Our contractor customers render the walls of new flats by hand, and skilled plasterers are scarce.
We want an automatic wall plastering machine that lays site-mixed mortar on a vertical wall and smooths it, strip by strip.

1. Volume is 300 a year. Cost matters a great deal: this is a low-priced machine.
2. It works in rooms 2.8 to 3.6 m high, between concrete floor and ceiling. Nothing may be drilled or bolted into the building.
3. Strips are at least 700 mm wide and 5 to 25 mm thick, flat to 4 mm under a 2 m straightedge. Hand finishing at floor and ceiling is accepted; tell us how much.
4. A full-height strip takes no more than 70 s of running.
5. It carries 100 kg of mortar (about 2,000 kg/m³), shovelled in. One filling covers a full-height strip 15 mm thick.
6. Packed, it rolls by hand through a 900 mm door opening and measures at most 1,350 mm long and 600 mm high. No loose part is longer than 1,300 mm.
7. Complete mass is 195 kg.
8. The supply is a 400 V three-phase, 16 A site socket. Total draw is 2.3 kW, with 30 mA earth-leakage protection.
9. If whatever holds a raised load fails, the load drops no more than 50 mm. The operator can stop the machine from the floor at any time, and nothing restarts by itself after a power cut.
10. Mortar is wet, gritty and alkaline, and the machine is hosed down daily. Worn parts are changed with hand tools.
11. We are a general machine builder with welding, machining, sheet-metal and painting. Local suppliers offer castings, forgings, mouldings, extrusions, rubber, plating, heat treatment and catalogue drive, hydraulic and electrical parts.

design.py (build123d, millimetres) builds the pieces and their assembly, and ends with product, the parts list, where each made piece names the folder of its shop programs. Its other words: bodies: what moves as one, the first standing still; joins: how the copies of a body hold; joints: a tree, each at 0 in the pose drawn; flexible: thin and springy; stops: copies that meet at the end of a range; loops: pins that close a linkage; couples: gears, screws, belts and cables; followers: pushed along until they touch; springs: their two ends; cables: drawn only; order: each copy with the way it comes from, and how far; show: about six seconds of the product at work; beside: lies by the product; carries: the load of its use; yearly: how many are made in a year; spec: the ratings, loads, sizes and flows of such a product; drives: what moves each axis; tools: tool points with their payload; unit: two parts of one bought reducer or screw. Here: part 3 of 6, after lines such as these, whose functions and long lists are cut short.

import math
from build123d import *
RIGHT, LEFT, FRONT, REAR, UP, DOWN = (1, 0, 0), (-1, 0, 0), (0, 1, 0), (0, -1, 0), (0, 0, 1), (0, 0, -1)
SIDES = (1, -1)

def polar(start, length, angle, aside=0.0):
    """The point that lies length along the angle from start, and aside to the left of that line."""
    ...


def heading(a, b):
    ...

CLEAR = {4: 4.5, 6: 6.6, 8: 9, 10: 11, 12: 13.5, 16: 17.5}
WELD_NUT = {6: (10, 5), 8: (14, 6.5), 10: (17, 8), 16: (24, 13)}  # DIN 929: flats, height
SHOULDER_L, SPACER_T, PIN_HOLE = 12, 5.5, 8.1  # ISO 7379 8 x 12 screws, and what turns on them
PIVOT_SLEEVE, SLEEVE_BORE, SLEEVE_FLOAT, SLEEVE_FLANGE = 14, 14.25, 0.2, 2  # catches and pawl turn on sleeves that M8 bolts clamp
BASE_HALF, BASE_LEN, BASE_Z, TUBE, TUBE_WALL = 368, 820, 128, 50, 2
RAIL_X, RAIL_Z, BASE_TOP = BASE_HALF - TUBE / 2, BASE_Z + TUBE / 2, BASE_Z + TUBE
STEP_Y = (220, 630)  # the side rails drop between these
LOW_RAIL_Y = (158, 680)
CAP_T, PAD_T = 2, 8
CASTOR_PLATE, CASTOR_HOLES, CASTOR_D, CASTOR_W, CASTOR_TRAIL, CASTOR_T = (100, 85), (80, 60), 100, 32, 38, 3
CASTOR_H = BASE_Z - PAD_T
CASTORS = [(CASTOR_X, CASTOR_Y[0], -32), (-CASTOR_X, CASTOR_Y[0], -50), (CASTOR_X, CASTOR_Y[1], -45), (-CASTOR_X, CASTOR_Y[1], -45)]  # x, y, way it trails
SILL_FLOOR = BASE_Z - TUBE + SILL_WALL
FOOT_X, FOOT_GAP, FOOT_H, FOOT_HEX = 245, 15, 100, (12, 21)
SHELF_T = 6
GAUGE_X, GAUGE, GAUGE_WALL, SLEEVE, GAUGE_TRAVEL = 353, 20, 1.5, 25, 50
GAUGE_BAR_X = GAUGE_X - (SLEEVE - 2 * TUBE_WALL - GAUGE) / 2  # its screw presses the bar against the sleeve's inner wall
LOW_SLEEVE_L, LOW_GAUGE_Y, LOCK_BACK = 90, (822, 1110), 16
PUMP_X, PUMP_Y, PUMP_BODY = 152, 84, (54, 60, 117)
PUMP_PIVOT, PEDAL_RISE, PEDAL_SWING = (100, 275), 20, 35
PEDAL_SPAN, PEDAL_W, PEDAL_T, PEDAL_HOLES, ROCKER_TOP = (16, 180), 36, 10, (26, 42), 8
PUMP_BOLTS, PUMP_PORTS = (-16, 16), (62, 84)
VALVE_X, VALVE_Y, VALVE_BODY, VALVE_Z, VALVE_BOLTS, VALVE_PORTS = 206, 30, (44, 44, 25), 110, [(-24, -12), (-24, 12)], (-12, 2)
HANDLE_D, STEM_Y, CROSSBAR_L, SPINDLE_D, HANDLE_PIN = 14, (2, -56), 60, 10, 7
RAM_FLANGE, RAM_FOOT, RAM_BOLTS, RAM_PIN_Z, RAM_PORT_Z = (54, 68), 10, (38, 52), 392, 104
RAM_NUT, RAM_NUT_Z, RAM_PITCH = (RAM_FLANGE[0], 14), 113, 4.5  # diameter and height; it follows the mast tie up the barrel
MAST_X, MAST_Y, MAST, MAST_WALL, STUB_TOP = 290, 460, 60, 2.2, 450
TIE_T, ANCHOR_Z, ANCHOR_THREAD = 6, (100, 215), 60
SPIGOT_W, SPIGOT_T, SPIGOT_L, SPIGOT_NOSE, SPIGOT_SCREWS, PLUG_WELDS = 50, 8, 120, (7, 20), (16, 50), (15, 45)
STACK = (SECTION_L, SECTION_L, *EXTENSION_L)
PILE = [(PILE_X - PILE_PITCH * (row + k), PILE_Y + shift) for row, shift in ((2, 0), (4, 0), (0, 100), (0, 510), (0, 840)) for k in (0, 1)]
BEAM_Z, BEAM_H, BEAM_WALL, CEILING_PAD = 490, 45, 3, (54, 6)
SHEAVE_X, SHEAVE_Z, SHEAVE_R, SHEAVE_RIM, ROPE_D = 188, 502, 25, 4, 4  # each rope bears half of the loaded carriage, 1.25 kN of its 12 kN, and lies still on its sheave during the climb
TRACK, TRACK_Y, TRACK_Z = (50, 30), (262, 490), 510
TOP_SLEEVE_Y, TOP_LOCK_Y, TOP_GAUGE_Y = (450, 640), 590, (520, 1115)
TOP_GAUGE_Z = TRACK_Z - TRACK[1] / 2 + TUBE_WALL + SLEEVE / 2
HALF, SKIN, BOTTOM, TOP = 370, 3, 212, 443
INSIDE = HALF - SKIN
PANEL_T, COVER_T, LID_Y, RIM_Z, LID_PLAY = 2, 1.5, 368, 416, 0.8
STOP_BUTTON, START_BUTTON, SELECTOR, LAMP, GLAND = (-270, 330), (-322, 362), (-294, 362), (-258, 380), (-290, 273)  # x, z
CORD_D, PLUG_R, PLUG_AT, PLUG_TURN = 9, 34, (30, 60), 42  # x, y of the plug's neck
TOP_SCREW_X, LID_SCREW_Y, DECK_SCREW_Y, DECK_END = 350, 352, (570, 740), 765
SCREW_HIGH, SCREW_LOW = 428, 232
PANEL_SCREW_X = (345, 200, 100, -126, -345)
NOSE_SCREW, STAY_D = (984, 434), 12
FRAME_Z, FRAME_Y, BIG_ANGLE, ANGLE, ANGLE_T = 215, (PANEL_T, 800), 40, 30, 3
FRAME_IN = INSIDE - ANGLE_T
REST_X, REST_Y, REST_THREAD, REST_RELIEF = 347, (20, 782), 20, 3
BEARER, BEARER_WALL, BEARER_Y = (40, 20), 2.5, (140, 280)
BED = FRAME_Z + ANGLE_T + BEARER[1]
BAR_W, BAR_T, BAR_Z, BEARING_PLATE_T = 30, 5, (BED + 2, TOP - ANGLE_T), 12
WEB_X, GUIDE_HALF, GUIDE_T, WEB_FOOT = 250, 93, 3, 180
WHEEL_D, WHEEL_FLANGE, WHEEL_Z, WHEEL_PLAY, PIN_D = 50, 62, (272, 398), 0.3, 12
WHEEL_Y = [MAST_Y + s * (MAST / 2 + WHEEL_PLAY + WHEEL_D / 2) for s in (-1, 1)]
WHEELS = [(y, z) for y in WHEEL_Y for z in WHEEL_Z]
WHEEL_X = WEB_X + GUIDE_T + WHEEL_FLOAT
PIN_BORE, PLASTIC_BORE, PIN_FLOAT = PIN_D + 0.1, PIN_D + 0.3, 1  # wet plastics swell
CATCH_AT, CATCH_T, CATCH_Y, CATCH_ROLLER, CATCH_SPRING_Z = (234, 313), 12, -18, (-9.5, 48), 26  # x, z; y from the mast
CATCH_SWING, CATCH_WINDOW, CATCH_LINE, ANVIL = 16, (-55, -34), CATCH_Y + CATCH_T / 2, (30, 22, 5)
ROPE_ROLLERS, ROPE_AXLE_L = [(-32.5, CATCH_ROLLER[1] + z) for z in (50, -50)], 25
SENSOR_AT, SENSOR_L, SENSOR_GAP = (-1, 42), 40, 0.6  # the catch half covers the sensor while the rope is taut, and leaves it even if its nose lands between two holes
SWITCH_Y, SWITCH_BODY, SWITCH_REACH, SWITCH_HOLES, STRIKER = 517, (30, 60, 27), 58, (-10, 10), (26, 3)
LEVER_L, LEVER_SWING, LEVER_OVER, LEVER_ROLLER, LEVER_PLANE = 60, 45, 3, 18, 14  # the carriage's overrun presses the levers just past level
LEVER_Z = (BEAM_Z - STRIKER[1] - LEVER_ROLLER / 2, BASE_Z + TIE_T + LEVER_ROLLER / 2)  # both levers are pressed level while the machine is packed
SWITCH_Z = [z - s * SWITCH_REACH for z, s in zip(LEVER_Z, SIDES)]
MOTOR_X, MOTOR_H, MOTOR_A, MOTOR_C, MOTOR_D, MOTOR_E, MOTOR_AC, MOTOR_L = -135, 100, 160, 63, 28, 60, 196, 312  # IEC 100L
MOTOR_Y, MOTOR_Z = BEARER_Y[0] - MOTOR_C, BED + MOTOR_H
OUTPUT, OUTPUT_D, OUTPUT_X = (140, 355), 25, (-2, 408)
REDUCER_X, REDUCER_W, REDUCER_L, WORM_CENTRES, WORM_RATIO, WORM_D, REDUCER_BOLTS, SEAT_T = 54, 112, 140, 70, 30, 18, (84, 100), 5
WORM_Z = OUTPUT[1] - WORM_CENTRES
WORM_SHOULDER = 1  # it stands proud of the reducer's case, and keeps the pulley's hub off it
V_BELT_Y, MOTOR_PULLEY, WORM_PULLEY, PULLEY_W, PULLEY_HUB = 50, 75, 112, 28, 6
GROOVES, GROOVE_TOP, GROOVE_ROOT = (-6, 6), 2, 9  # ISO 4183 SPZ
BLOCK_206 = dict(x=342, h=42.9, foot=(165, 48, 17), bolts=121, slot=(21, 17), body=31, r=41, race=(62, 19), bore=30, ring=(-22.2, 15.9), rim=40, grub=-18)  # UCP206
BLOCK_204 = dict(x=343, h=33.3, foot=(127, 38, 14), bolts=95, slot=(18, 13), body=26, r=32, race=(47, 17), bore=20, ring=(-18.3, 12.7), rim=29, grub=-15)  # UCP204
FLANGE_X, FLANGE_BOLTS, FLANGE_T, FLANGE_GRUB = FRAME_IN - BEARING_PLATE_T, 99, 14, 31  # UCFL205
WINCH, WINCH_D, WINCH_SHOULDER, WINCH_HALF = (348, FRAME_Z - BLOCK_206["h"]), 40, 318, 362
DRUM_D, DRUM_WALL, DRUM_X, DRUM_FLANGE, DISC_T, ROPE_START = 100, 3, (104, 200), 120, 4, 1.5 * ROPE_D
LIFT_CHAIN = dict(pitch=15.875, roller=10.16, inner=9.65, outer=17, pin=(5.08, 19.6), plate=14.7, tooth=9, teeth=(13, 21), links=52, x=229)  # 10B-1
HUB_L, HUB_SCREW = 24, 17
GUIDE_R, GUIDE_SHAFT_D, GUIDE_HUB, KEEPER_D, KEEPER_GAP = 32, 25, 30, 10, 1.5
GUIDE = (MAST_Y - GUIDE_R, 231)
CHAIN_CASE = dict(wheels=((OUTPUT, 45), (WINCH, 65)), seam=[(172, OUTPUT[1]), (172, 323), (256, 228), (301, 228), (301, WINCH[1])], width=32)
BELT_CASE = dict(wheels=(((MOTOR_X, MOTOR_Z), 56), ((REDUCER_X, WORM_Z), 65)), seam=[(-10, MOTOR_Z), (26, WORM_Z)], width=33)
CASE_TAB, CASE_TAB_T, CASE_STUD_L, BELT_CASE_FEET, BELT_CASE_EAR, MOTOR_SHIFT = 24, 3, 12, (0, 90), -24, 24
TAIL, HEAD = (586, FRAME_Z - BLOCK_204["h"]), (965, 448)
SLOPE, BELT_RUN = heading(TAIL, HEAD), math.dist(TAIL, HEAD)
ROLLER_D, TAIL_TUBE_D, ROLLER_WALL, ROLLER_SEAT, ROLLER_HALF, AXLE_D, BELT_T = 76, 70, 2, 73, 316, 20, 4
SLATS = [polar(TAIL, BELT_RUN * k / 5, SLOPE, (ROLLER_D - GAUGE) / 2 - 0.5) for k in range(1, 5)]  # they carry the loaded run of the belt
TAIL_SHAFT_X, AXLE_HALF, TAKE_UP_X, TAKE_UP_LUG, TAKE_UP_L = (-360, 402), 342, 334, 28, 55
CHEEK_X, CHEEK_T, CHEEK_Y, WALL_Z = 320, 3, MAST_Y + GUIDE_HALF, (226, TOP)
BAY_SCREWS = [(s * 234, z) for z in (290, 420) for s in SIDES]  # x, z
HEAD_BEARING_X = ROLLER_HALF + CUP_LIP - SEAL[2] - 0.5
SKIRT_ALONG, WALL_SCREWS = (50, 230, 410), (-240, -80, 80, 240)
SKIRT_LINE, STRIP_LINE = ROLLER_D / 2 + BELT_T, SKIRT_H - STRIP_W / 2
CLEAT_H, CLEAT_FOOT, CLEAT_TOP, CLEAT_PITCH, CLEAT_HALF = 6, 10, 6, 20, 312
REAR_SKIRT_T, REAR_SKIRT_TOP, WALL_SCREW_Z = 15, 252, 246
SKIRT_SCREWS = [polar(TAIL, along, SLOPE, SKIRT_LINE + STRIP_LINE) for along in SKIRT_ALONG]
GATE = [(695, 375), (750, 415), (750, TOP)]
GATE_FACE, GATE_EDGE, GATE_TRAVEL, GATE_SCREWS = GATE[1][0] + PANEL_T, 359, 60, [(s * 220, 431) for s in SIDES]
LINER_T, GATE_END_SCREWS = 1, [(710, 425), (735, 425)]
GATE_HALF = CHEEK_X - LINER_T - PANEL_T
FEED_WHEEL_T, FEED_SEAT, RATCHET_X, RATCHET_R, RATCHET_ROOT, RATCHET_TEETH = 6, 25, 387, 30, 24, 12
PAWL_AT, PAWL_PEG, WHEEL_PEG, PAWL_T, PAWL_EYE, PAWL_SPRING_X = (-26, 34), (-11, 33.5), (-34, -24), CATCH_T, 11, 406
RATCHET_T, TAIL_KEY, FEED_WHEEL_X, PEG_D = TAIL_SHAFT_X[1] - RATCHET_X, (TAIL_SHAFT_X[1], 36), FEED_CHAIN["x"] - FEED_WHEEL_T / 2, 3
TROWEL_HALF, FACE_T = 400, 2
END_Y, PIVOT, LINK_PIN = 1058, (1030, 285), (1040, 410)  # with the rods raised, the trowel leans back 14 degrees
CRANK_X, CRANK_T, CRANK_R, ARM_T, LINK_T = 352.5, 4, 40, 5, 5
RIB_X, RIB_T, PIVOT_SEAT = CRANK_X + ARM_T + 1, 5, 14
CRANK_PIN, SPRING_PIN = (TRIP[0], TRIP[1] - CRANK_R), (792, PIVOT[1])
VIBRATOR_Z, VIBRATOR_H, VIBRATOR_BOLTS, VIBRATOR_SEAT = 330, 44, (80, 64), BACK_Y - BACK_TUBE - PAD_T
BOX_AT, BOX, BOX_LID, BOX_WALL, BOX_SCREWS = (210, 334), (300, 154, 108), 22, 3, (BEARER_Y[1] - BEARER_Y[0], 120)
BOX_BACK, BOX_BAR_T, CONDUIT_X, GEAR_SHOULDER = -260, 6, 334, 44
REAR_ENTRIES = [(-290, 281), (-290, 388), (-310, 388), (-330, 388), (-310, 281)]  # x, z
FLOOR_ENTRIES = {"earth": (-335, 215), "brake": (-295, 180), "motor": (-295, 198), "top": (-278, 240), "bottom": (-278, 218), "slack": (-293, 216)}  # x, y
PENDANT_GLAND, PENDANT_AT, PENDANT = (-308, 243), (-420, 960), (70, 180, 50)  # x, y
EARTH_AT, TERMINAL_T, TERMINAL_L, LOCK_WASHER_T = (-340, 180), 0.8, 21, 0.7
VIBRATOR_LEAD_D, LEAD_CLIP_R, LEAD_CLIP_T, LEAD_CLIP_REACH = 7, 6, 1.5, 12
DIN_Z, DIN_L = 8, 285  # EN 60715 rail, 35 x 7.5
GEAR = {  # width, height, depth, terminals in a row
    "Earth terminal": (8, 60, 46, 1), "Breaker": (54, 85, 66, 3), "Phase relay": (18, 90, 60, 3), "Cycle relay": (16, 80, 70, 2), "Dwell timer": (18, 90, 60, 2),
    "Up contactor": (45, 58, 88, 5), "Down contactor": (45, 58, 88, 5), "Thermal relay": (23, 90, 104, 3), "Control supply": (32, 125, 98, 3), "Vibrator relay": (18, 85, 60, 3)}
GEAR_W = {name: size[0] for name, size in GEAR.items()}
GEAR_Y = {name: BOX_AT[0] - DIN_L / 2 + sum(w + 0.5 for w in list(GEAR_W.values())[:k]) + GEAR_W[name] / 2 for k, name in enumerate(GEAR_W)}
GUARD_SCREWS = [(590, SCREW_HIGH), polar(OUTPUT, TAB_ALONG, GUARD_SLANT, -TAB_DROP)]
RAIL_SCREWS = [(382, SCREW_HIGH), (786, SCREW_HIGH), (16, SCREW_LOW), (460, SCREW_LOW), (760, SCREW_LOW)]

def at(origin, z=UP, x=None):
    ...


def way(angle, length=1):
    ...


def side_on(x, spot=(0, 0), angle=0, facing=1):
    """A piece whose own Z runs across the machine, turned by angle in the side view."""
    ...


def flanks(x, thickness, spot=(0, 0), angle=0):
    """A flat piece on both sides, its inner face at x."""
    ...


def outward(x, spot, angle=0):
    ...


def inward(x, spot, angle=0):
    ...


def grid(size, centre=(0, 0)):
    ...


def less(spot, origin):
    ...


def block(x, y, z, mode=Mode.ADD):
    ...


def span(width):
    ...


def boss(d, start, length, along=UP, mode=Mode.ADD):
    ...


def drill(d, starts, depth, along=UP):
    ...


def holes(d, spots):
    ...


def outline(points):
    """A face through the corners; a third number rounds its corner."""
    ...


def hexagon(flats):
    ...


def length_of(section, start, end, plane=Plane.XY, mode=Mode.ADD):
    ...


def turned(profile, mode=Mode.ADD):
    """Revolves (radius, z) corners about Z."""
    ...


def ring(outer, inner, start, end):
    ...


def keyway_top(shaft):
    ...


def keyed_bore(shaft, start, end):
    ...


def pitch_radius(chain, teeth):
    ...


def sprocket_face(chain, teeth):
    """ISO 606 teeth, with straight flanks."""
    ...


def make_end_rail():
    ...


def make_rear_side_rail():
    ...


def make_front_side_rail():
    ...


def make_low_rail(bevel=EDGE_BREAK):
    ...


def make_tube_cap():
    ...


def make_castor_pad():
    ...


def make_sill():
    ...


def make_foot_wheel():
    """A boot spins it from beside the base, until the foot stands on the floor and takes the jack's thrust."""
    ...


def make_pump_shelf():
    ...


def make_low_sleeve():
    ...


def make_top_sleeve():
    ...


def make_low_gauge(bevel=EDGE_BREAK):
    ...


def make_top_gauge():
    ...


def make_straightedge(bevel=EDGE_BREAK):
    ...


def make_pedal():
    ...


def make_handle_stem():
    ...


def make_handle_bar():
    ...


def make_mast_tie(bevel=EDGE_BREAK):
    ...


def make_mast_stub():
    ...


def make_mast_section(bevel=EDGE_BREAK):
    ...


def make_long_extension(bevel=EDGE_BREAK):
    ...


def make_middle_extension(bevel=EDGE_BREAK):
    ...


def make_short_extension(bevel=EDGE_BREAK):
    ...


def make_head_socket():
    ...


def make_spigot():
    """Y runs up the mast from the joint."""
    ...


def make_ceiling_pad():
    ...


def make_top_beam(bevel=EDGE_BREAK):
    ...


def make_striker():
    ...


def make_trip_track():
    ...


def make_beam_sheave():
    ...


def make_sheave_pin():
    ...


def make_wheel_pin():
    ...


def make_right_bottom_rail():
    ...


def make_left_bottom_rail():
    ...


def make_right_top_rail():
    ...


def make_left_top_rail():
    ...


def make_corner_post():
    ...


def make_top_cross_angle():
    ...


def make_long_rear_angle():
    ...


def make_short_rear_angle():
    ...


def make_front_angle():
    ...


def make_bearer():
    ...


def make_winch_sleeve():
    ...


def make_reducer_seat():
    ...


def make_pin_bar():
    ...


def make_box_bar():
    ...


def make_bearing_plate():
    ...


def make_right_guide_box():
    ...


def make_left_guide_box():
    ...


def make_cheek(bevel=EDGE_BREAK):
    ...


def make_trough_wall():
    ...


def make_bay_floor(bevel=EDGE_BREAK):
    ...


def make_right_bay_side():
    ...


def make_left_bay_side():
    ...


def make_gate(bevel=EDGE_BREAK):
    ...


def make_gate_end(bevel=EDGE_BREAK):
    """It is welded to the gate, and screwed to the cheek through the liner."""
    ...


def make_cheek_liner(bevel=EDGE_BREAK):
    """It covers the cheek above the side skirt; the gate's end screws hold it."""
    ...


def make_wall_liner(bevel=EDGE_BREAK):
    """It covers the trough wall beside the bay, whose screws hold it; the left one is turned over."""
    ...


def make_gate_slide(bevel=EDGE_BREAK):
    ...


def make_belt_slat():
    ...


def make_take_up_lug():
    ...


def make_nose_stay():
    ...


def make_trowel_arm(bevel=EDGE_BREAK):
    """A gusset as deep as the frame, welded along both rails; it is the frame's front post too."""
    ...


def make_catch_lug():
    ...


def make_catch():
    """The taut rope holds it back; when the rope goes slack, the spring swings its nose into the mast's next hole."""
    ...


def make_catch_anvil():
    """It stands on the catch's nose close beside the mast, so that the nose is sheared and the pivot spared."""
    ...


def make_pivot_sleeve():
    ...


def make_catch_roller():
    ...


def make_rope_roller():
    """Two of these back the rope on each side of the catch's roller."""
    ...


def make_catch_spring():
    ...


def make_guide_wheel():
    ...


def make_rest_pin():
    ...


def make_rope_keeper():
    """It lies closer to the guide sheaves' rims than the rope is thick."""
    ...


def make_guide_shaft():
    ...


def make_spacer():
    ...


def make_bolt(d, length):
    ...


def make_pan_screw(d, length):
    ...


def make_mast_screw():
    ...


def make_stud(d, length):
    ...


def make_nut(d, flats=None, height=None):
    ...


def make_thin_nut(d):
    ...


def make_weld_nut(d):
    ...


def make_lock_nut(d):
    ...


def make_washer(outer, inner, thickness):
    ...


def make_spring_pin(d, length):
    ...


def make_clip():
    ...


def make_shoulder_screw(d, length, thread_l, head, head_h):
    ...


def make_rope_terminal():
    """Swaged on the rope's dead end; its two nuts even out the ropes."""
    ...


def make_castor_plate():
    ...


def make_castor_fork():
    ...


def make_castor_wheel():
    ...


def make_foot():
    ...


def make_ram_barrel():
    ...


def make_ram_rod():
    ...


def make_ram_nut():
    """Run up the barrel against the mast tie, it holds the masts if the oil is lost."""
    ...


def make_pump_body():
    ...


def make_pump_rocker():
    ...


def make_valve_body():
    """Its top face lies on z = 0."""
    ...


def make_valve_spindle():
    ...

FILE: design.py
def make_reducer_case():
    """About the output's axis, X; the worm lies under it along Y."""
    w, l, floor = REDUCER_W / 2, REDUCER_L / 2, BED + SEAT_T - OUTPUT[1]
    with BuildPart() as case:
        boss(2 * l, (-34, 0, 0), 68, RIGHT)
        boss(84, (-w, 0, 0), 2 * w, RIGHT)
        block(span(60), (-l + 6, l - 6), (floor, 0))
        boss(74, (0, -l, -WORM_CENTRES), 2 * l, FRONT)
        block((-w, w), (-l + 6, l - 6), (floor, floor + 14))
        boss(16, (0, 0, l - 2), 10)  # filler and breather
        drill(124, [(-16, 0, 0)], 32, RIGHT)
        drill(45.1, [(-w, 0, 0)], 2 * w, RIGHT)
        drill(25.1, [(0, -l, -WORM_CENTRES)], 2 * l, FRONT)
        drill(34, [(0, -30.2, -WORM_CENTRES)], 60.4, FRONT)
        drill(10, [(x, y, floor) for x, y in grid(REDUCER_BOLTS)], 14)
    return case.part


def make_worm_wheel():
    with BuildPart() as wheel:
        boss(45, (0, 0, -REDUCER_W / 2), REDUCER_W)
        boss(2 * WORM_CENTRES - 30.5, (0, 0, -15.8), 31.6)
        keyed_bore(OUTPUT_D, *span(REDUCER_W))
    return wheel.part


def make_worm():
    """Z runs toward the pulley from the reducer's middle."""
    l = REDUCER_L / 2
    with BuildPart() as worm:
        turned([(0, -l - 38), (7, -l - 38), (7, -l), (12.5, -l), (12.5, -30), (15, -30), (15, 30), (12.5, 30),
                (12.5, l + WORM_SHOULDER), (WORM_D / 2, l + WORM_SHOULDER), (WORM_D / 2, l + 34), (0, l + 34)])
        block((0, keyway_top(WORM_D) - 0.3), span(6), (l + 3, l + 31))
        boss(60, (0, 0, -l - 6.1), 6.8, DOWN)  # brake disc
    return worm.part


def make_brake():
    with BuildPart() as brake:
        turned([(13, 0), (43.5, 0), (43.5, 6), (39, 6), (39, 13), (43.5, 13), (43.5, 42, 2), (13, 42), (13, 13), (31, 13), (31, 6), (13, 6)])
        with Locations((0, 0, 42)):
            with PolarLocations(36, 3):
                Cylinder(3.5, 6)
    return brake.part


def v_section(radius, depth):
    """Section SPZ, 9.7 wide, down to depth below its pitch line."""
    top, root = 9.7 / 2, 9.7 / 2 - (GROOVE_TOP + depth) * math.tan(math.radians(17))
    return [(radius + GROOVE_TOP, -top), (radius + GROOVE_TOP, top), (radius - depth, root), (radius - depth, -root)]


def make_pulley(pitch_d, bore, hub=PULLEY_HUB):
    r = pitch_d / 2
    with BuildPart() as pulley:
        Cylinder(r + GROOVE_TOP, PULLEY_W)
        boss(bore + 20, (0, 0, -PULLEY_W / 2), hub, DOWN)
        for middle in GROOVES:
            turned([(x, middle + z) for x, z in v_section(r, GROOVE_ROOT)], Mode.SUBTRACT)
        keyed_bore(bore, -PULLEY_W, PULLEY_W)
        drill(6, [(0, 0, GROOVES[0])], pitch_d, FRONT)
    return pulley.part


def loop_face(r1, r2, centres):
    """What a taut band encloses round two wheels, the first at the origin and the second on X."""
    lean = 90 - math.degrees(math.asin((r1 - r2) / centres))
    with BuildSketch(mode=Mode.PRIVATE) as face:
        with BuildLine():
            ThreePointArc(polar((0, 0), r1, lean), (-r1, 0), polar((0, 0), r1, -lean))
            Line(polar((0, 0), r1, -lean), polar((centres, 0), r2, -lean))
            ThreePointArc(polar((centres, 0), r2, -lean), (centres + r2, 0), polar((centres, 0), r2, lean))
            Line(polar((centres, 0), r2, lean), polar((0, 0), r1, lean))
        make_face()
    return face.sketch


def make_v_belt():
    path = loop_face(MOTOR_PULLEY / 2, WORM_PULLEY / 2, math.dist((MOTOR_X, MOTOR_Z), (REDUCER_X, WORM_Z))).wire()
    with BuildPart() as belt:
        sweep(Plane.XZ * outline([(-r, z) for r, z in v_section(MOTOR_PULLEY / 2, 6)]), path)
    return belt.part


def make_roller_lagging():
    with BuildPart() as lagging:
        ring(ROLLER_D, TAIL_TUBE_D + 0.1, -ROLLER_HALF, ROLLER_HALF)
    return lagging.part


def cleat_places():
    """The cleats' feet on the belt's face, evenly spaced along its carcass; each X points outward."""
    carcass = (ROLLER_D + BELT_T) / 2
    half = BELT_RUN + math.pi * carcass
    count, places = round(2 * half / CLEAT_PITCH), []
    for k in range(count):
        returning, along = divmod(2 * half * k / count, half)
        run = min(along, BELT_RUN)
        angle = 90 - 180 * returning - math.degrees((along - run) / carcass)
        places.append(Location(polar((BELT_RUN - run if returning else run, 0), SKIRT_LINE, angle), angle))
    return places


def make_conveyor_belt():
    r, foot, top = ROLLER_D / 2, CLEAT_FOOT / 2, CLEAT_TOP / 2
    cleat = outline([(-BELT_T / 2, -foot), (0, -foot), (CLEAT_H, -top), (CLEAT_H, top), (0, foot), (-BELT_T / 2, foot)])
    with BuildPart() as belt:
        length_of(loop_face(r + BELT_T, r + BELT_T, BELT_RUN), -ROLLER_HALF - 2, ROLLER_HALF + 2)
        length_of(loop_face(r, r, BELT_RUN), -CHEEK_X, CHEEK_X, mode=Mode.SUBTRACT)
        with BuildSketch():
            with Locations(*cleat_places()):
                add(cleat)
        extrude(amount=CLEAT_HALF, both=True)
    return belt.part


def chain_pins(chain, far):
    """The pins' places about the output shaft, clockwise from where the chain leaves its small sprocket."""
    (n1, n2), end = chain["teeth"], less(far, OUTPUT)
    r1, r2, line = pitch_radius(chain, n1), pitch_radius(chain, n2), heading(OUTPUT, far)
    lean = 90 - math.degrees(math.asin((r1 - r2) / math.hypot(*end)))
    wrap1, wrap2 = n1 * (1 - lean / 180), n2 * lean / 180
    run = (chain["links"] - wrap1 - wrap2) / 2
    step = math.hypot(*end) * math.sin(math.radians(lean)) / run
    pins = []
    for k in range(chain["links"]):
        if k < run:
            pins.append(polar((0, 0), r1, line + lean, -k * step))
        elif k < run + wrap2:
            pins.append(polar(end, r2, line + lean - (k - run) * 360 / n2))
        elif k < 2 * run + wrap2:
            pins.append(polar(end, r2, line - lean, -(k - run - wrap2) * step))
        else:
            pins.append(polar((0, 0), r1, line - lean - (k - 2 * run - wrap2) * 360 / n1))
    return pins


def chain_phases(chain, far):
    """The angle of a tooth gap on each sprocket, the first at or above level."""
    pins, end = chain_pins(chain, far), less(far, OUTPUT)
    seated = min(pins, key=lambda p: math.dist(p, end))
    return [heading(centre, pin) % (360 / n) for centre, pin, n in zip(((0, 0), end), (pins[0], seated), chain["teeth"])]


def make_chain(chain, far):
    pins, r, waist = chain_pins(chain, far), chain["plate"] / 2, 0.38 * chain["plate"]
    pairs = list(zip(pins, pins[1:] + pins[:1]))
    with BuildPart() as links:
        with BuildSketch(mode=Mode.PRIVATE) as plates:
            with Locations(*pins):
                Circle(r)
            with Locations(*[Location(((a[0] + b[0]) / 2, (a[1] + b[1]) / 2, 0), (0, 0, heading(a, b))) for a, b in pairs]):
                Rectangle(chain["pitch"] - 2, 2 * waist)
        length_of(plates.sketch, chain["inner"] / 2, chain["outer"] / 2)
        length_of(plates.sketch, -chain["outer"] / 2, -chain["inner"] / 2)
        with Locations(*pins):
            Cylinder(chain["roller"] / 2, chain["inner"])
            Cylinder(chain["pin"][0] / 2, chain["pin"][1])
    return links.part


def make_sprocket(chain, which, far, bore):
    hub = bore / 2 + 10
    with BuildPart() as sprocket:
        with BuildSketch():
            add(sprocket_face(chain, chain["teeth"][which]), rotation=chain_phases(chain, far)[which])
        extrude(amount=chain["tooth"] / 2, both=True)
        boss(2 * hub, (0, 0, 0), HUB_L)
        keyed_bore(bore, -chain["tooth"], HUB_L)
        drill(6, [(0, 0, HUB_SCREW)], hub, FRONT)
    return sprocket.part

def make_pillow_block(unit):
    """About the shaft, Z; the foot lies toward +Y."""
    length, width, thick = unit["foot"]
    with BuildPart() as housing:
        with BuildSketch(Plane.XZ.offset(-unit["h"])):
            RectangleRounded(length, width, 10)
            with Locations(*[(x, 0) for x in span(unit["bolts"])]):
                SlotOverall(*unit["slot"], mode=Mode.SUBTRACT)
        extrude(amount=thick)
        boss(2 * unit["r"], (0, 0, -unit["body"] / 2), unit["body"])
        block(span(2 * unit["r"]), (0, unit["h"]), span(unit["body"]))
        drill(unit["rim"] + 0.1, [(0, 0, -width)], 2 * width)
        for s in SIDES:
            drill(unit["race"][0], [(0, 0, s * unit["race"][1] / 2)], width, (0, 0, s))
    return housing.part


def make_insert_ring(rim, bore, ends, grub):
    with BuildPart() as insert:
        ring(rim, bore, *ends)
        drill(6, [(0, 0, grub)], rim, REAR)
    return insert.part


def make_flange_bearing():
    with BuildPart() as housing:
        length_of(outline([(-87, 0, 14), (0, -37, 34), (87, 0, 14), (0, 37, 34)]), 0, FLANGE_T)
        boss(64, (0, 0, 0), 27)
        drill(34.1, [(0, 0, 0)], 27)
        drill(16, [(x, 0, 0) for x in span(FLANGE_BOLTS)], FLANGE_T)
    return housing.part


def make_rope_coil():
    """The turns that lie on one drum."""
    turns, r, wire = round((DRUM_X[1] - DRUM_X[0]) / ROPE_D) - 2, DRUM_D / 2, ROPE_D / 2
    with BuildPart() as coil:
        with BuildSketch(Plane.XZ):
            with BuildLine():
                for k in range(1, turns + 1):
                    ThreePointArc((r + 0.5, k * ROPE_D), (r + wire, k * ROPE_D + wire), (r + 0.5, (k + 1) * ROPE_D))
                Polyline((r + 0.5, (turns + 1) * ROPE_D), (r - wire, (turns + 1) * ROPE_D), (r - wire, ROPE_D), (r + 0.5, ROPE_D))
            make_face()
        revolve(axis=Axis.Z)
        boss(ROPE_D, (r, 0, ROPE_START), 10, LEFT)
        boss(9, (r - wire - DRUM_WALL - 0.3, 0, ROPE_START), 14, LEFT)  # swaged stop
    return coil.part


def make_gas_tube():
    with BuildPart() as tube:
        Cylinder(7, 6)
        block((0, 18), span(8), span(6))
        boss(15, (17, 0, 0), 90, RIGHT)
        drill(6.1, [(22, 0, 0)], 90, RIGHT)
        drill(PIN_HOLE, [(0, 0, -3)], 6)
    return tube.part


def make_gas_rod():
    with BuildPart() as rod:
        Cylinder(7, 6)
        block((-16, 0), span(8), span(6))
        boss(5.98, (-15, 0, 0), 85, LEFT)
        drill(PIN_HOLE, [(0, 0, -3)], 6)
    return rod.part


def make_vibrator():
    """Its foot lies on z = 0, its shaft along X."""
    with BuildPart() as case:
        with BuildSketch():
            RectangleRounded(100, 80, 6)
            holes(CLEAR[6], grid(VIBRATOR_BOLTS))
        extrude(amount=8)
        block(span(56), span(44), (8, VIBRATOR_H))
        boss(68, (-30, 0, VIBRATOR_H), 60, RIGHT)
        boss(50, (-85, 0, VIBRATOR_H), 170, RIGHT)
        block(span(40), (-48, -28), (VIBRATOR_H - 18, VIBRATOR_H + 18))  # terminal box
        drill(10.1, [(-80, 0, VIBRATOR_H)], 160, RIGHT)
        drill(46, [(-82, 0, VIBRATOR_H), (56, 0, VIBRATOR_H)], 26, RIGHT)
        drill(7, [(-20, -40, VIBRATOR_H)], 20, RIGHT)  # the lead's way in
        drill(5, [(-4, -40, VIBRATOR_H)], 40, FRONT)
    return case.part


def make_vibrator_rotor():
    with BuildPart() as rotor:
        boss(10, (-78, 0, VIBRATOR_H), 156, RIGHT)
        for x in (-76.2, 56.2):
            boss(28, (x, -7, VIBRATOR_H), 20, RIGHT)  # unbalanced weights
    return rotor.part


# Bought: electrics

def box_corners():
    return grid((BOX[0] - 14, BOX[1] - 14))


def make_control_box():
    """X runs toward the rear panel, Y up, Z from its back to its lid."""
    with BuildPart() as box:
        block(span(BOX[0]), span(BOX[1]), (0, BOX[2]))
        block(span(BOX[0] - 2 * BOX_WALL), span(BOX[1] - 2 * BOX_WALL), (BOX_WALL, BOX[2]), Mode.SUBTRACT)
        for x, y in box_corners():
            block((x - 6, x + 6), (y - 6, y + 6), (0, BOX[2]))
        for x in span(DIN_L - 40):
            boss(14, (x, 0, 0), DIN_Z)
        drill(4, [(x, y, BOX[2]) for x, y in box_corners()], 14, DOWN)
        drill(4, [(x, 0, DIN_Z) for x in span(DIN_L - 40)], 6.5, DOWN)
        drill(CLEAR[6], [(x, y, 0) for x, y in grid(BOX_SCREWS)], BOX_WALL)
        drill(11, [(BOX[0] / 2, z - BOX_AT[1], BOX_BACK - x) for x, z in REAR_ENTRIES], BOX_WALL, LEFT)
        drill(11, [(BOX_AT[0] - y, -BOX[1] / 2, BOX_BACK - x) for x, y in FLOOR_ENTRIES.values()], BOX_WALL, FRONT)
        drill(20.3, [(BOX_AT[0] - PENDANT_GLAND[1], -BOX[1] / 2, BOX_BACK - PENDANT_GLAND[0])], BOX_WALL, FRONT)
        drill(11, [(-BOX[0] / 2, 0, BOX_BACK + CONDUIT_X)], BOX_WALL, RIGHT)
    return box.part


def make_control_lid():
    with BuildPart() as lid:
        block(span(BOX[0]), span(BOX[1]), (0, BOX_LID))
        block(span(BOX[0] - 2 * BOX_WALL), span(BOX[1] - 2 * BOX_WALL), (0, BOX_LID - BOX_WALL), Mode.SUBTRACT)
        for x, y in box_corners():
            block((x - 6, x + 6), (y - 6, y + 6), (0, BOX_LID))
        drill(CLEAR[4], [(x, y, 0) for x, y in box_corners()], BOX_LID)
        with BuildSketch(Plane.XY.offset(BOX_LID)):
            with Locations((BOX_AT[0] - GEAR_Y["Breaker"], 0)):
                RectangleRounded(GEAR_W["Breaker"] + 16, 70, 5)
        extrude(amount=3)  # the flap over the breaker
    return lid.part


def make_din_rail():
    half = [(13.5, 0), (13.5, 6.5), (17.5, 6.5), (17.5, 7.5), (12.5, 7.5), (12.5, 1)]
    with BuildPart() as rail:
        length_of(outline(half + [(-y, z) for y, z in half[::-1]]), *span(DIN_L), Plane.YZ)
        drill(CLEAR[4], [(x, 0, 0) for x in span(DIN_L - 40)], 1)
    return rail.part


def make_switchgear(name):
    """A unit that clips on the rail, whose face is z = 0; its terminals lie in the shoulders."""
    width, height, depth, poles = GEAR[name]
    half = [(17.5, 0), (17.5, -4), (height / 2, -4), (height / 2, GEAR_SHOULDER), (height / 2 - 14, GEAR_SHOULDER), (height / 2 - 14, depth)]
    with BuildPart() as unit:
        length_of(outline(half + [(-y, z) for y, z in half[::-1]]), *span(width), Plane.YZ)
        drill(5, [(width * ((k + 0.5) / poles - 0.5), s * (height / 2 - 7), GEAR_SHOULDER) for k in range(poles) for s in SIDES], 5, DOWN)
        block(span(0.6 * width), span(10), (depth, depth + 4))
    return unit.part


def make_pendant():
    """It lies on its back, and its lead enters at y = 0."""
    width, length, depth = PENDANT
    with BuildPart() as pendant:
        with BuildSketch():
            RectangleRounded(width, length, 12, align=(Align.CENTER, Align.MIN))
        extrude(amount=depth)
        boss(18, (0, 0, depth / 2), 30, REAR)  # cord grip
        boss(22, (0, 40, depth), 12)
        boss(40, (0, 40, depth + 12), 12)  # emergency stop
        for y in (100, 145):
            boss(26, (0, y, depth), 6)  # up and down
    return pendant.part


def make_limit_switch():
    """Its back lies on z = 0, its screws on X, and its head points along Y."""
    width, height, depth = SWITCH_BODY
    with BuildPart() as switch:
        block(span(width), (-10, height - 10), (0, depth))
        block(span(20), (height - 10, SWITCH_REACH + 8), (0, LEVER_PLANE - 0.2))
        drill(8.1, [(0, SWITCH_REACH, 2)], depth)
        drill(CLEAR[4], [(x, 0, 0) for x in SWITCH_HOLES], depth)
    return switch.part


def make_switch_lever():
    with BuildPart() as lever:
        with BuildSketch(Plane.XY.offset(LEVER_PLANE)):
            with Locations((LEVER_L / 2, 0)):
                SlotCenterToCenter(LEVER_L, 12)
        extrude(amount=4)
        boss(8, (0, 0, LEVER_PLANE), LEVER_PLANE - 2.2, DOWN)
        boss(LEVER_ROLLER, (LEVER_L, 0, LEVER_PLANE), 7, DOWN)
    return lever.part


def make_stop_button():
    with BuildPart() as button:
        turned([(0, -47), (10.5, -47), (10.5, -12), (11, -12), (11, 0), (14.5, 0), (14.5, 6), (9, 6), (9, 11), (18, 11), (18, 22, 8), (0, 22)])
    return button.part


def make_push_button():
    with BuildPart() as button:
        turned([(0, -30), (8, -30), (8, 0), (10.5, 0), (10.5, 9, 2), (7, 9), (7, 14, 2), (0, 14)])
    return button.part


def make_selector():
    with BuildPart() as selector:
        turned([(0, -30), (8, -30), (8, 0), (10.5, 0), (10.5, 9, 2), (0, 9)])
        block(span(5), span(15), (9, 16))
    return selector.part


def make_lamp():
    with BuildPart() as lamp:
        turned([(0, -30), (8, -30), (8, 0), (10.5, 0), (10.5, 4), (7, 4), (7, 11, 5), (0, 11)])
    return lamp.part


def make_gland():
    with BuildPart() as gland:
        turned([(0, -9), (10, -9), (10, 12), (11.5, 12), (11.5, 32, 6), (0, 32)])
        length_of(hexagon(25), 0, 6.5)
        length_of(hexagon(25), 12, 23)
        drill(CORD_D, [(0, 0, -9)], 41)
    return gland.part


def make_plug():
    with BuildPart() as plug:
        turned([(0, 0), (15, 0, 3), (15, 10), (14, 11), (14, 17, 6), (PLUG_R, 42, 28), (PLUG_R, 70), (PLUG_R - 1, 71), (PLUG_R, 72), (PLUG_R, 92, 13), (19, 92), (19, 78), (0, 78)])
        with Locations((0, 0, 85)):
            with PolarLocations(12, 4):
                Box(2, 7, 14)
    return plug.part


def make_grommet():
    with BuildPart() as grommet:
        turned([(4, -2), (7, -2), (8, 0), (7, 0), (7, GUIDE_T), (8, GUIDE_T), (7, GUIDE_T + 2), (4, GUIDE_T + 2)])
    return grommet.part


def make_ring_terminal():
    """Its barrel points along Y."""
    with BuildPart() as lug:
        ring(11.6, 6.4, 0, TERMINAL_T)
        block(span(2.8), (5, 12), (0, TERMINAL_T))
        boss(4.4, (0, 11, 2.2), TERMINAL_L - 11, FRONT)
        drill(3, [(0, TERMINAL_L, 2.2)], 8, REAR)
    return lug.part


def make_lead_clip():
    """Its screw stands at the origin, and the lead runs along X."""
    with BuildPart() as clip:
        block(span(12), (-LEAD_CLIP_REACH, 6), (0, LEAD_CLIP_T))
        boss(2 * LEAD_CLIP_R, (-6, -LEAD_CLIP_REACH, LEAD_CLIP_R), 12, RIGHT)
        drill(VIBRATOR_LEAD_D, [(-6, -LEAD_CLIP_REACH, LEAD_CLIP_R)], 12, RIGHT)
        drill(CLEAR[4], [(0, 0, 0)], LEAD_CLIP_T)
    return clip.part


def copies(piece, places):
    return [place * piece for place in places]


PEDAL_PLACE = at((PUMP_X, *PUMP_PIVOT), way(90 - PEDAL_RISE), way(180 - PEDAL_RISE))
CASTOR_PLACES = [Location((x, y, CASTOR_H), (0, 0, turn)) for x, y, turn in CASTORS]
CASTOR_AXLES = [place * at((CASTOR_TRAIL, 0, CASTOR_D / 2 - CASTOR_H), FRONT) for place in CASTOR_PLACES]
CATCH_PLACES = [at((s * CATCH_AT[0], MAST_Y + s * (CATCH_Y + CATCH_T), CATCH_AT[1]), (0, -s, 0), (s, 0, 0)) for s in SIDES]
ROPE_ROLLER_PLACES = [place * Pos(*spot, -SHOULDER_L / 2) for spot in ROPE_ROLLERS for place in CATCH_PLACES]
PLUG_PLACE = at((*PLUG_AT, TOP + COVER_T + PLUG_R), (*polar((0, 0), 1, PLUG_TURN), 0), UP)
GAS_X, GAS_ANGLE = CRANK_X - SHOULDER_L + 3.2, heading(SPRING_PIN, CRANK_PIN)
LINK_X, PAWL_X = CRANK_X - LINK_T - 0.3, FEED_WHEEL_X + FEED_WHEEL_T + SLEEVE_FLOAT
PAWL_PULL = heading(WHEEL_PEG, PAWL_PEG)
PAWL_HOOKS = [(PAWL_SPRING_X, *polar((TAIL[0] + peg[0], TAIL[1] + peg[1]), s * PEG_D / 2, PAWL_PULL)) for peg, s in ((WHEEL_PEG, 1), (PAWL_PEG, -1))]
BELT_CASE_Y, CASE_REACH = V_BELT_Y + 0.5, COVER_T + CASE_TAB / 2
CHAIN_TABS = [(LIFT_CHAIN["x"] + s * (CHAIN_CASE["width"] / 2 + CASE_REACH), BEARER_Y[1], (0, -s, 0)) for s in SIDES]  # x, y, the way of the tab's own X
FOOT_TABS = [(x, BELT_CASE_Y - BELT_CASE["width"] / 2 - CASE_REACH, LEFT) for x in BELT_CASE_FEET]
EAR_TABS = [(BELT_CASE_EAR, BELT_CASE_Y + BELT_CASE["width"] / 2 + CASE_REACH, RIGHT), (MOTOR_X - BELT_CASE["wheels"][0][1] - CASE_TAB / 2, BELT_CASE_Y, FRONT)]
CASE_TABS = [at((x, y, z), UP, to) for tabs, z in ((CHAIN_TABS, BED), (CHAIN_TABS[:1], FRAME_Z), (EAR_TABS, MOTOR_Z), (EAR_TABS, MOTOR_Z - CASE_TAB_T), (FOOT_TABS, FRAME_Z)) for x, y, to in tabs]
CASE_STUDS = [at((x, y, z), to) for tabs, z, to in ((CHAIN_TABS, BED, UP), (CHAIN_TABS[:1] + FOOT_TABS, FRAME_Z + ANGLE_T, DOWN)) for x, y, _ in tabs]
WELD_NUTS = [  # what each M6 nut is welded to, and its place
    *[(f"{hand} {'top' if spot[1] > BED else 'bottom'} rail-1", place) for spot in RAIL_SCREWS + GUARD_SCREWS for hand, place in zip(("Right", "Left"), inward(FRAME_IN, spot))],
    *[(f"{hand} top rail-1", at((s * TOP_SCREW_X, y, TOP - ANGLE_T), DOWN)) for y in (LID_SCREW_Y, *DECK_SCREW_Y) for hand, s in zip(("Right", "Left"), SIDES)],
    *[(f"{'Short' if x > PUMP_X else 'Long'} rear angle-1", at((x, FRAME_Y[0] + ANGLE_T, SCREW_LOW), FRONT)) for x in PANEL_SCREW_X],
    *[(f"Cheek-{k}", place) for spot in SKIRT_SCREWS + GATE_END_SCREWS for k, place in enumerate(outward(CHEEK_X + CHEEK_T, spot), 1)],
    *[("Trough wall-1", at((x, CHEEK_Y, WALL_SCREW_Z), REAR)) for x in WALL_SCREWS],
    ("Left bottom rail-1", at((*EARTH_AT, FRAME_Z), DOWN)), *[(f"Case tab-{k}", at(CASE_TABS[k - 1].position, DOWN)) for k in (6, 7)],
    *[(f"{'Right' if x > 0 else 'Left'} bay side-1", at((x, CHEEK_Y - COVER_T, z), REAR)) for x, z in BAY_SCREWS]]

if __name__ == "__main__":
    deck, low = TOP + COVER_T, FRAME_Z + ANGLE_T
    lying = [at((x, y, MAST / 2), FRONT, UP) for x, y in PILE]
    stub_tops = [at((s * MAST_X, MAST_Y, STUB_TOP), UP, (s, 0, 0)) for s in SIDES]
    section_tops = [place * Pos(0, 0, STACK[k // 2]) for k, place in enumerate(lying)]
    spigot, in_wall = make_spigot(), side_on(MAST / 2 - MAST_WALL - SPIGOT_T)
    locks = [(BASE_LEN + LOW_SLEEVE_L - LOCK_BACK, RAIL_Z), (TOP_LOCK_Y, TOP_GAUGE_Z)]
    anchors = [(s * (SHEAVE_X + SHEAVE_R), MAST_Y) for s in SIDES]
    rests = [(s * REST_X, y) for y in REST_Y for s in SIDES]
    motor_feet = [(MOTOR_X + x, y) for y in BEARER_Y for x in span(MOTOR_A)]
    winch_bolts = [(s * BLOCK_206["x"], WINCH[0] + y) for y in span(BLOCK_206["bolts"]) for s in SIDES]
    tail_bolts = [(s * BLOCK_204["x"], TAIL[0] + y) for y in span(BLOCK_204["bolts"]) for s in SIDES]
    winch_foot, tail_foot = FRAME_Z - BLOCK_206["foot"][2], FRAME_Z - BLOCK_204["foot"][2]
    skirt_at = polar(TAIL, 0, SLOPE, SKIRT_LINE)
    wall_face = CHEEK_Y + CHEEK_T
    box, vibrator = side_on(BOX_BACK, BOX_AT, 180, -1), at((0, VIBRATOR_SEAT, VIBRATOR_Z), REAR)
    gear = {name: box * Pos(BOX_AT[0] - y, 0, DIN_Z + 7.5) for name, y in GEAR_Y.items()}
    screw6, grub, set_screw = {length: make_pan_screw(6, length) for length in (10, 12, 16)}, make_stud(6, 6), make_stud(6, 10)
    nut10, washer10, washer12, lock_washer = make_lock_nut(10), make_washer(20, 10.5, 2), make_washer(24, 13, 2.5), make_washer(11, 6.4, LOCK_WASHER_T)
    pin8, pin_nut, spacer, clip = make_shoulder_screw(8, SHOULDER_L, 11, 13, 5.5), make_thin_nut(6), make_spacer(), make_clip()
    chain_case, belt_case = side_on(LIFT_CHAIN["x"] - CHAIN_CASE["width"] / 2), at((0, BELT_CASE_Y + BELT_CASE["width"] / 2, 0), REAR)
    catch_lugs = [p * Pos(0, 0, CATCH_T + SLEEVE_FLOAT) for p in CATCH_PLACES]
    sleeves = [*[p * Pos(0, 0, -SLEEVE_FLOAT) for p in CATCH_PLACES], side_on(PAWL_X, TAIL) * at((*PAWL_AT, PAWL_T + SLEEVE_FLOAT), DOWN)]
    sleeve_bolts = [p * at((0, 0, -SLEEVE_FLANGE), DOWN) for p in sleeves]
    drums, screw4 = [s * sum(DRUM_X) / 2 for s in SIDES], make_pan_screw(4, 6)
    head_bearings, glands = inward(HEAD_BEARING_X, HEAD), [at((GLAND[0], 0, GLAND[1]), REAR), at((*PENDANT_GLAND, BOX_AT[1] - BOX[1] / 2), DOWN)]
    assembly = Compound(children=[
        *copies(make_end_rail(), [at((0, TUBE / 2, RAIL_Z), RIGHT, FRONT), at((0, BASE_LEN - TUBE / 2, RAIL_Z), RIGHT, REAR)]),  # End rail
        *copies(make_rear_side_rail(), [at((s * RAIL_X, TUBE / 2, RAIL_Z), FRONT, (-s, 0, 0)) for s in SIDES]),  # Rear side rail
        *copies(make_front_side_rail(), [at((s * RAIL_X, BASE_LEN - TUBE / 2, RAIL_Z), REAR, (-s, 0, 0)) for s in SIDES]),  # Front side rail
        *copies(make_low_rail(), [at((s * RAIL_X, LOW_RAIL_Y[0], RAIL_Z - TUBE), FRONT, (-s, 0, 0)) for s in SIDES]),  # Low rail
        *copies(make_tube_cap(), [at((s * RAIL_X, y, RAIL_Z), to) for y, to in zip(STEP_Y, (FRONT, REAR)) for s in SIDES]),  # Tube cap
        *copies(make_tube_cap(), [at((s * RAIL_X, y, RAIL_Z - TUBE), to) for y, to in zip(LOW_RAIL_Y, (REAR, FRONT)) for s in SIDES]),  # Tube cap
        at((0, MAST_Y, BASE_Z - TUBE), LEFT, REAR) * make_sill(),  # Sill-1
        at((0, 0, BASE_Z - SHELF_T)) * make_pump_shelf(),  # Pump shelf-1
        *copies(make_castor_pad(), [at((x, y, CASTOR_H)) for x, y, _ in CASTORS]),  # Castor pad
        *copies(make_castor_plate(), [at((x, y, CASTOR_H)) for x, y, _ in CASTORS]),  # Castor plate
        *copies(make_castor_fork(), CASTOR_PLACES),  # Castor fork
        *copies(make_castor_wheel(), CASTOR_AXLES),  # Castor wheel
        *copies(make_bolt(8, 10), [at((*p, CASTOR_H - CASTOR_T), DOWN) for c in CASTORS for p in grid(CASTOR_HOLES, c)]),  # Castor bolt
        *copies(make_weld_nut(16), [at((s * FOOT_X, MAST_Y, BASE_Z - TUBE), DOWN) for s in SIDES]),  # Foot nut
        *copies(make_foot(), [at((s * FOOT_X, MAST_Y, FOOT_GAP)) for s in SIDES]),  # Foot
        *copies(make_foot_wheel(), [at((s * FOOT_X, MAST_Y, FOOT_GAP + FOOT_HEX[0])) for s in SIDES]),  # Foot wheel
        *copies(make_low_sleeve(), [at((s * GAUGE_X, BASE_LEN, RAIL_Z), FRONT, (s, 0, 0)) for s in SIDES]),  # Low sleeve
        *copies(make_low_gauge(), [at((s * GAUGE_BAR_X, LOW_GAUGE_Y[0], RAIL_Z), FRONT) for s in SIDES]),  # Low gauge
        *copies(make_weld_nut(10), [at((s * GAUGE_BAR_X, LOW_GAUGE_Y[1], RAIL_Z), FRONT) for s in SIDES]),  # Tip nut
        *copies(make_bolt(10, 16), [at((s * GAUGE_BAR_X, LOW_GAUGE_Y[1] + WELD_NUT[10][1], RAIL_Z), FRONT) for s in SIDES]),  # Tip screw
        *copies(make_weld_nut(8), [p for spot in locks for p in outward(GAUGE_X + SLEEVE / 2, spot)]),  # Gauge nut
        *copies(make_bolt(8, 12), [p for spot in locks for p in outward(GAUGE_BAR_X + GAUGE / 2 + 12, spot)]),  # Gauge screw
        *copies(make_ram_barrel(), [at((s * MAST_X, MAST_Y, SILL_FLOOR)) for s in SIDES]),  # Ram barrel
        *copies(make_ram_rod(), [at((s * MAST_X, MAST_Y, SILL_FLOOR)) for s in SIDES]),  # Ram rod
        *copies(make_ram_nut(), [at((s * MAST_X, MAST_Y, RAM_NUT_Z)) for s in SIDES]),  # Ram nut
        *copies(make_bolt(8, 16), [at((*p, BASE_Z - TUBE), DOWN) for s in SIDES for p in grid(RAM_BOLTS, (s * MAST_X, MAST_Y))]),  # Ram bolt
        at((PUMP_X, PUMP_Y, BASE_Z)) * make_pump_body(),  # Pump body-1
        PEDAL_PLACE * make_pump_rocker(),  # Pump rocker-1
        *copies(make_bolt(8, 16), [at((PUMP_X, PUMP_Y + y, BASE_Z - SHELF_T), DOWN) for y in PUMP_BOLTS]),  # Pump bolt
        PEDAL_PLACE * Pos(0, 0, ROCKER_TOP) * make_pedal(),  # Pedal-1
        *copies(make_bolt(6, 20), [PEDAL_PLACE * Pos(x, 0, ROCKER_TOP + PEDAL_T) for x in PEDAL_HOLES]),  # Pedal bolt
        at((VALVE_X, VALVE_Y, BASE_Z - SHELF_T)) * make_valve_body(),  # Valve body-1
        at((VALVE_X, STEM_Y[0], VALVE_Z), REAR) * make_valve_spindle(),  # Valve spindle-1
        *copies(make_bolt(6, 30), [at((VALVE_X + x, VALVE_Y + y, BASE_Z - SHELF_T - VALVE_BODY[2]), DOWN) for x, y in VALVE_BOLTS]),  # Valve bolt
        at((VALVE_X, STEM_Y[0], VALVE_Z), REAR) * make_handle_stem(),  # Handle stem-1
        at((VALVE_X, STEM_Y[1] - HANDLE_D / 2, VALVE_Z), RIGHT) * make_handle_bar(),  # Handle bar-1
        at((VALVE_X - HANDLE_D / 2, STEM_Y[0] - HANDLE_PIN, VALVE_Z), RIGHT) * make_spring_pin(3, HANDLE_D),  # Handle pin-1
        at((0, MAST_Y, BASE_Z)) * make_mast_tie(),  # Mast tie-1
        *copies(make_mast_stub(), [p * Pos(0, 0, BASE_Z + TIE_T - STUB_TOP) for p in stub_tops]),  # Mast stub
        *copies(make_spigot(), [p * in_wall for p in stub_tops]),  # Stub spigot
        *copies(make_spring_pin(PIN_D, MAST), [at((s * MAST_X, MAST_Y - MAST / 2, RAM_PIN_Z), FRONT) for s in SIDES]),  # Ram pin
        *copies(make_rope_terminal(), [at((*p, ANCHOR_Z[0])) for p in anchors]),  # Rope terminal
        *copies(make_nut(10), [at((*p, z), to) for z, to in ((BASE_Z + TIE_T, UP), (BASE_Z, DOWN)) for p in anchors]),  # Rope nut
        *copies(make_mast_section(), lying[:4]),  # Mast section
        *copies(make_long_extension(), lying[4:6]),  # Long extension
        *copies(make_middle_extension(), lying[6:8]),  # Middle extension
        *copies(make_short_extension(), lying[8:]),  # Short extension
        *copies(spigot, [p * in_wall for p in section_tops]),  # Spigot
        *copies(make_mast_screw(), [p * side_on(MAST / 2, (0, z)) for p in section_tops + stub_tops for z in SPIGOT_SCREWS]),  # Mast screw
        at((0, MAST_Y, BEAM_Z + BEAM_H), LEFT, FRONT) * make_top_beam(),  # Top beam-1
        *copies(make_head_socket(), stub_tops),  # Head socket
        *copies(make_ceiling_pad(), [at((s * MAST_X, MAST_Y, BEAM_Z + BEAM_H)) for s in SIDES]),  # Ceiling pad
        *copies(make_trip_track(), [at((s * (MAST_X + MAST / 2 + TRACK[0] / 2), TRACK_Y[0], TRACK_Z), FRONT, (s, 0, 0)) for s in SIDES]),  # Trip track
        at((LEVER_PLANE - 4 - WEB_X, MAST_Y, BEAM_Z - STRIKER[1])) * make_striker(),  # Striker-1
        *copies(make_top_sleeve(), [at((s * GAUGE_X, TOP_SLEEVE_Y[0], TOP_GAUGE_Z), FRONT, (s, 0, 0)) for s in SIDES]),  # Top sleeve
        *copies(make_top_gauge(), [at((s * GAUGE_BAR_X, TOP_GAUGE_Y[0], TOP_GAUGE_Z), FRONT) for s in SIDES]),  # Top gauge
        side_on(-TROWEL_HALF, (TOP_GAUGE_Y[1] + GAUGE / 2, TOP_GAUGE_Z)) * make_straightedge(),  # Straightedge-1
        *copies(make_beam_sheave(), [at((s * SHEAVE_X, MAST_Y, SHEAVE_Z), FRONT) for s in SIDES]),  # Beam sheave
        *copies(make_sheave_pin(), [at((s * SHEAVE_X, MAST_Y - MAST / 2, SHEAVE_Z), FRONT) for s in SIDES]),  # Sheave pin
        *copies(clip, [at((s * SHEAVE_X, MAST_Y + MAST / 2 + PIN_FLOAT + 0.05, SHEAVE_Z), FRONT, DOWN) for s in SIDES]),  # Sheave clip
        at((INSIDE, 0, FRAME_Z), FRONT, LEFT) * make_right_bottom_rail(),  # Right bottom rail-1
        at((-INSIDE, 0, FRAME_Z), REAR, RIGHT) * make_left_bottom_rail(),  # Left bottom rail-1
        at((INSIDE, 0, TOP), FRONT, DOWN) * make_right_top_rail(),  # Right top rail-1
        at((-INSIDE, 0, TOP), REAR, DOWN) * make_left_top_rail(),  # Left top rail-1
        *copies(make_corner_post(), [at((s * INSIDE, FRAME_Y[0], FRAME_Z + BIG_ANGLE), UP, FRONT if s > 0 else RIGHT) for s in SIDES]),  # Corner post
        side_on(0, (FRAME_Y[0], TOP), -90) * make_top_cross_angle(),  # Top cross angle-1
        side_on(0, (FRAME_Y[0], low)) * make_long_rear_angle(),  # Long rear angle-1
        side_on(0, (FRAME_Y[0], low)) * make_short_rear_angle(),  # Short rear angle-1
        side_on(0, (FRAME_Y[1], low), 180, -1) * make_front_angle(),  # Front angle-1

        *copies(make_bearer(), [side_on(0, (y, BED - BEARER[1] / 2)) for y in BEARER_Y]),  # Bearer
        *copies(make_winch_sleeve(), [at((*p, low)) for p in winch_bolts[:2]]),  # Winch sleeve
        at((REDUCER_X, OUTPUT[0], BED)) * make_reducer_seat(),  # Reducer seat-1
        side_on(FLANGE_X, (OUTPUT[0], 0)) * make_bearing_plate(),  # Bearing plate-1
        *copies(make_box_bar(), [side_on(BOX_BACK, (y, 0)) for y in BEARER_Y]),  # Box bar
        *copies(make_pin_bar(), [p for y in WHEEL_Y for p in flanks(FRAME_IN - BAR_T, BAR_T, (y, 0))]),  # Pin bar
        at((WEB_X, MAST_Y, 0)) * make_right_guide_box(),  # Right guide box-1
        at((-WEB_X, MAST_Y, 0)) * make_left_guide_box(),  # Left guide box-1
        *copies(make_catch_lug(), catch_lugs),  # Catch lug
        *copies(make_catch_anvil(), [p * at((WEB_X + GUIDE_T - CATCH_AT[0], CATCH_WINDOW[1] + ANVIL[0] / 2, CATCH_T / 2), RIGHT) for p in CATCH_PLACES]),  # Catch anvil
        side_on(0, (GUIDE[0] + GUIDE_R + SHEAVE_RIM + KEEPER_GAP + KEEPER_D / 2, GUIDE[1])) * make_rope_keeper(),  # Rope keeper-1
        *copies(make_cheek(), flanks(CHEEK_X, CHEEK_T)),  # Cheek
        at((0, wall_face, 0), REAR) * make_trough_wall(),  # Trough wall-1
        at((0, 0, 0)) * make_bay_floor(),  # Bay floor-1
        at((0, 0, 0)) * make_right_bay_side(),  # Right bay side-1
        at((0, 0, 0)) * make_left_bay_side(),  # Left bay side-1
        *copies(make_wall_liner(), [at((0, wall_face + LINER_T, 0), REAR), at((0, wall_face, 0), FRONT, LEFT)]),  # Wall liner
        *copies(make_cheek_liner(), flanks(CHEEK_X - LINER_T, LINER_T)),  # Cheek liner
        *copies(screw6[12], [at((x, wall_face + LINER_T, z), FRONT) for x, z in BAY_SCREWS]),  # Bay screw
        side_on(0, GATE[1]) * make_gate(),  # Gate-1
        *copies(make_gate_end(), flanks(GATE_HALF, PANEL_T)),  # Gate end
        *copies(screw6[12], [p for spot in GATE_END_SCREWS for p in inward(GATE_HALF, spot)]),  # Gate end screw
        *copies(make_weld_nut(8), [at((x, GATE_FACE - 2 * PANEL_T, z), REAR) for x, z in GATE_SCREWS]),  # Gate nut
        at((0, GATE_FACE, 0), REAR) * make_gate_slide(),  # Gate slide-1
        *copies(make_washer(16, 8.4, 1.6), [at((x, GATE_FACE, z), FRONT) for x, z in GATE_SCREWS]),  # Gate washer
        *copies(make_bolt(8, 12), [at((x, GATE_FACE + 1.6, z), FRONT) for x, z in GATE_SCREWS]),  # Gate screw
        *copies(make_belt_slat(), [side_on(0, spot, SLOPE) for spot in SLATS]),  # Belt slat
        *copies(make_take_up_lug(), [at((s * TAKE_UP_X, *polar(HEAD, -TAKE_UP_LUG, SLOPE)), way(SLOPE + 180)) for s in SIDES]),  # Take up lug
        *copies(make_nose_stay(), outward(CHEEK_X + CHEEK_T, NOSE_SCREW)),  # Nose stay
        *copies(make_trowel_arm(), flanks(CRANK_X, ARM_T)),  # Trowel arm
        *copies(make_weld_nut(6), [place for _, place in WELD_NUTS]),  # Weld nut
        *copies(make_rest_pin(), [at((*p, BASE_TOP)) for p in rests]),  # Rest pin
        *copies(nut10, [at((*p, low + ANGLE_T)) for p in rests]),  # Rest nut
        *copies(make_guide_wheel(), [p for spot in WHEELS for p in outward(WHEEL_X, spot)]),  # Guide wheel
        *copies(make_wheel_pin(), [p for spot in WHEELS for p in inward(FRAME_IN, spot)]),  # Wheel pin
        *copies(clip, [p for spot in WHEELS for p in inward(WEB_X - PIN_FLOAT - 0.05, spot, -90)]),  # Wheel clip
        *copies(make_catch(), CATCH_PLACES),  # Catch
        *copies(make_pivot_sleeve(), sleeves),  # Pivot sleeve
        *copies(make_bolt(8, 35), sleeve_bolts[:2]),  # Catch bolt
        *copies(pin8, [p * at((*CATCH_ROLLER, 0), DOWN) for p in CATCH_PLACES]),  # Catch axle
        *copies(make_catch_roller(), [p * Pos(*CATCH_ROLLER, -SHOULDER_L / 2) for p in CATCH_PLACES]),  # Catch roller
        *copies(make_lock_nut(8), [p * Pos(0, 0, PAD_T) for p in catch_lugs]),  # Catch nut
        *copies(make_rope_roller(), ROPE_ROLLER_PLACES),  # Rope roller
        *copies(make_shoulder_screw(8, ROPE_AXLE_L, 11, 13, 5.5), [p * at((*spot, 0), DOWN) for spot in ROPE_ROLLERS for p in catch_lugs]),  # Rope roller axle
        *copies(pin_nut, [p * Pos(*spot, PAD_T) for spot in ROPE_ROLLERS for p in catch_lugs]),  # Lug nut
        *copies(make_catch_spring(), [p * at((0, CATCH_SPRING_Z, CATCH_T / 2), RIGHT) for p in CATCH_PLACES]),  # Catch spring
        *copies(screw4, [p * at((WEB_X - CATCH_AT[0], CATCH_SPRING_Z, CATCH_T / 2), LEFT) for p in CATCH_PLACES]),  # Seat screw
        *copies(screw4, [p * at((0, CATCH_SPRING_Z, CATCH_T / 2), RIGHT) for p in CATCH_PLACES]),  # Spring screw
        CATCH_PLACES[1] * Pos(*SENSOR_AT, CATCH_T + SENSOR_GAP + SENSOR_L) * make_stud(8, SENSOR_L),  # Rope sensor-1
        catch_lugs[1] * Pos(*SENSOR_AT, PAD_T) * make_thin_nut(8),  # Sensor nut-1
        *copies(spacer, [*inward(CRANK_X - 0.1, SPRING_PIN), *inward(RIB_X - 0.3, LINK_PIN)]),  # Spacer
        *copies(make_limit_switch(), [side_on(-WEB_X, (SWITCH_Y, z), turn) for z, turn in zip(SWITCH_Z, (0, 180))]),  # Limit switch
        *copies(make_switch_lever(), [side_on(-WEB_X, (SWITCH_Y, z), 180) for z in LEVER_Z]),  # Switch lever
        *copies(make_pan_screw(4, 30), [side_on(SWITCH_BODY[2] - WEB_X, (SWITCH_Y + y, z)) for z in SWITCH_Z for y in SWITCH_HOLES]),  # Switch screw
        side_on(0, GUIDE) * make_guide_shaft(),  # Guide shaft-1
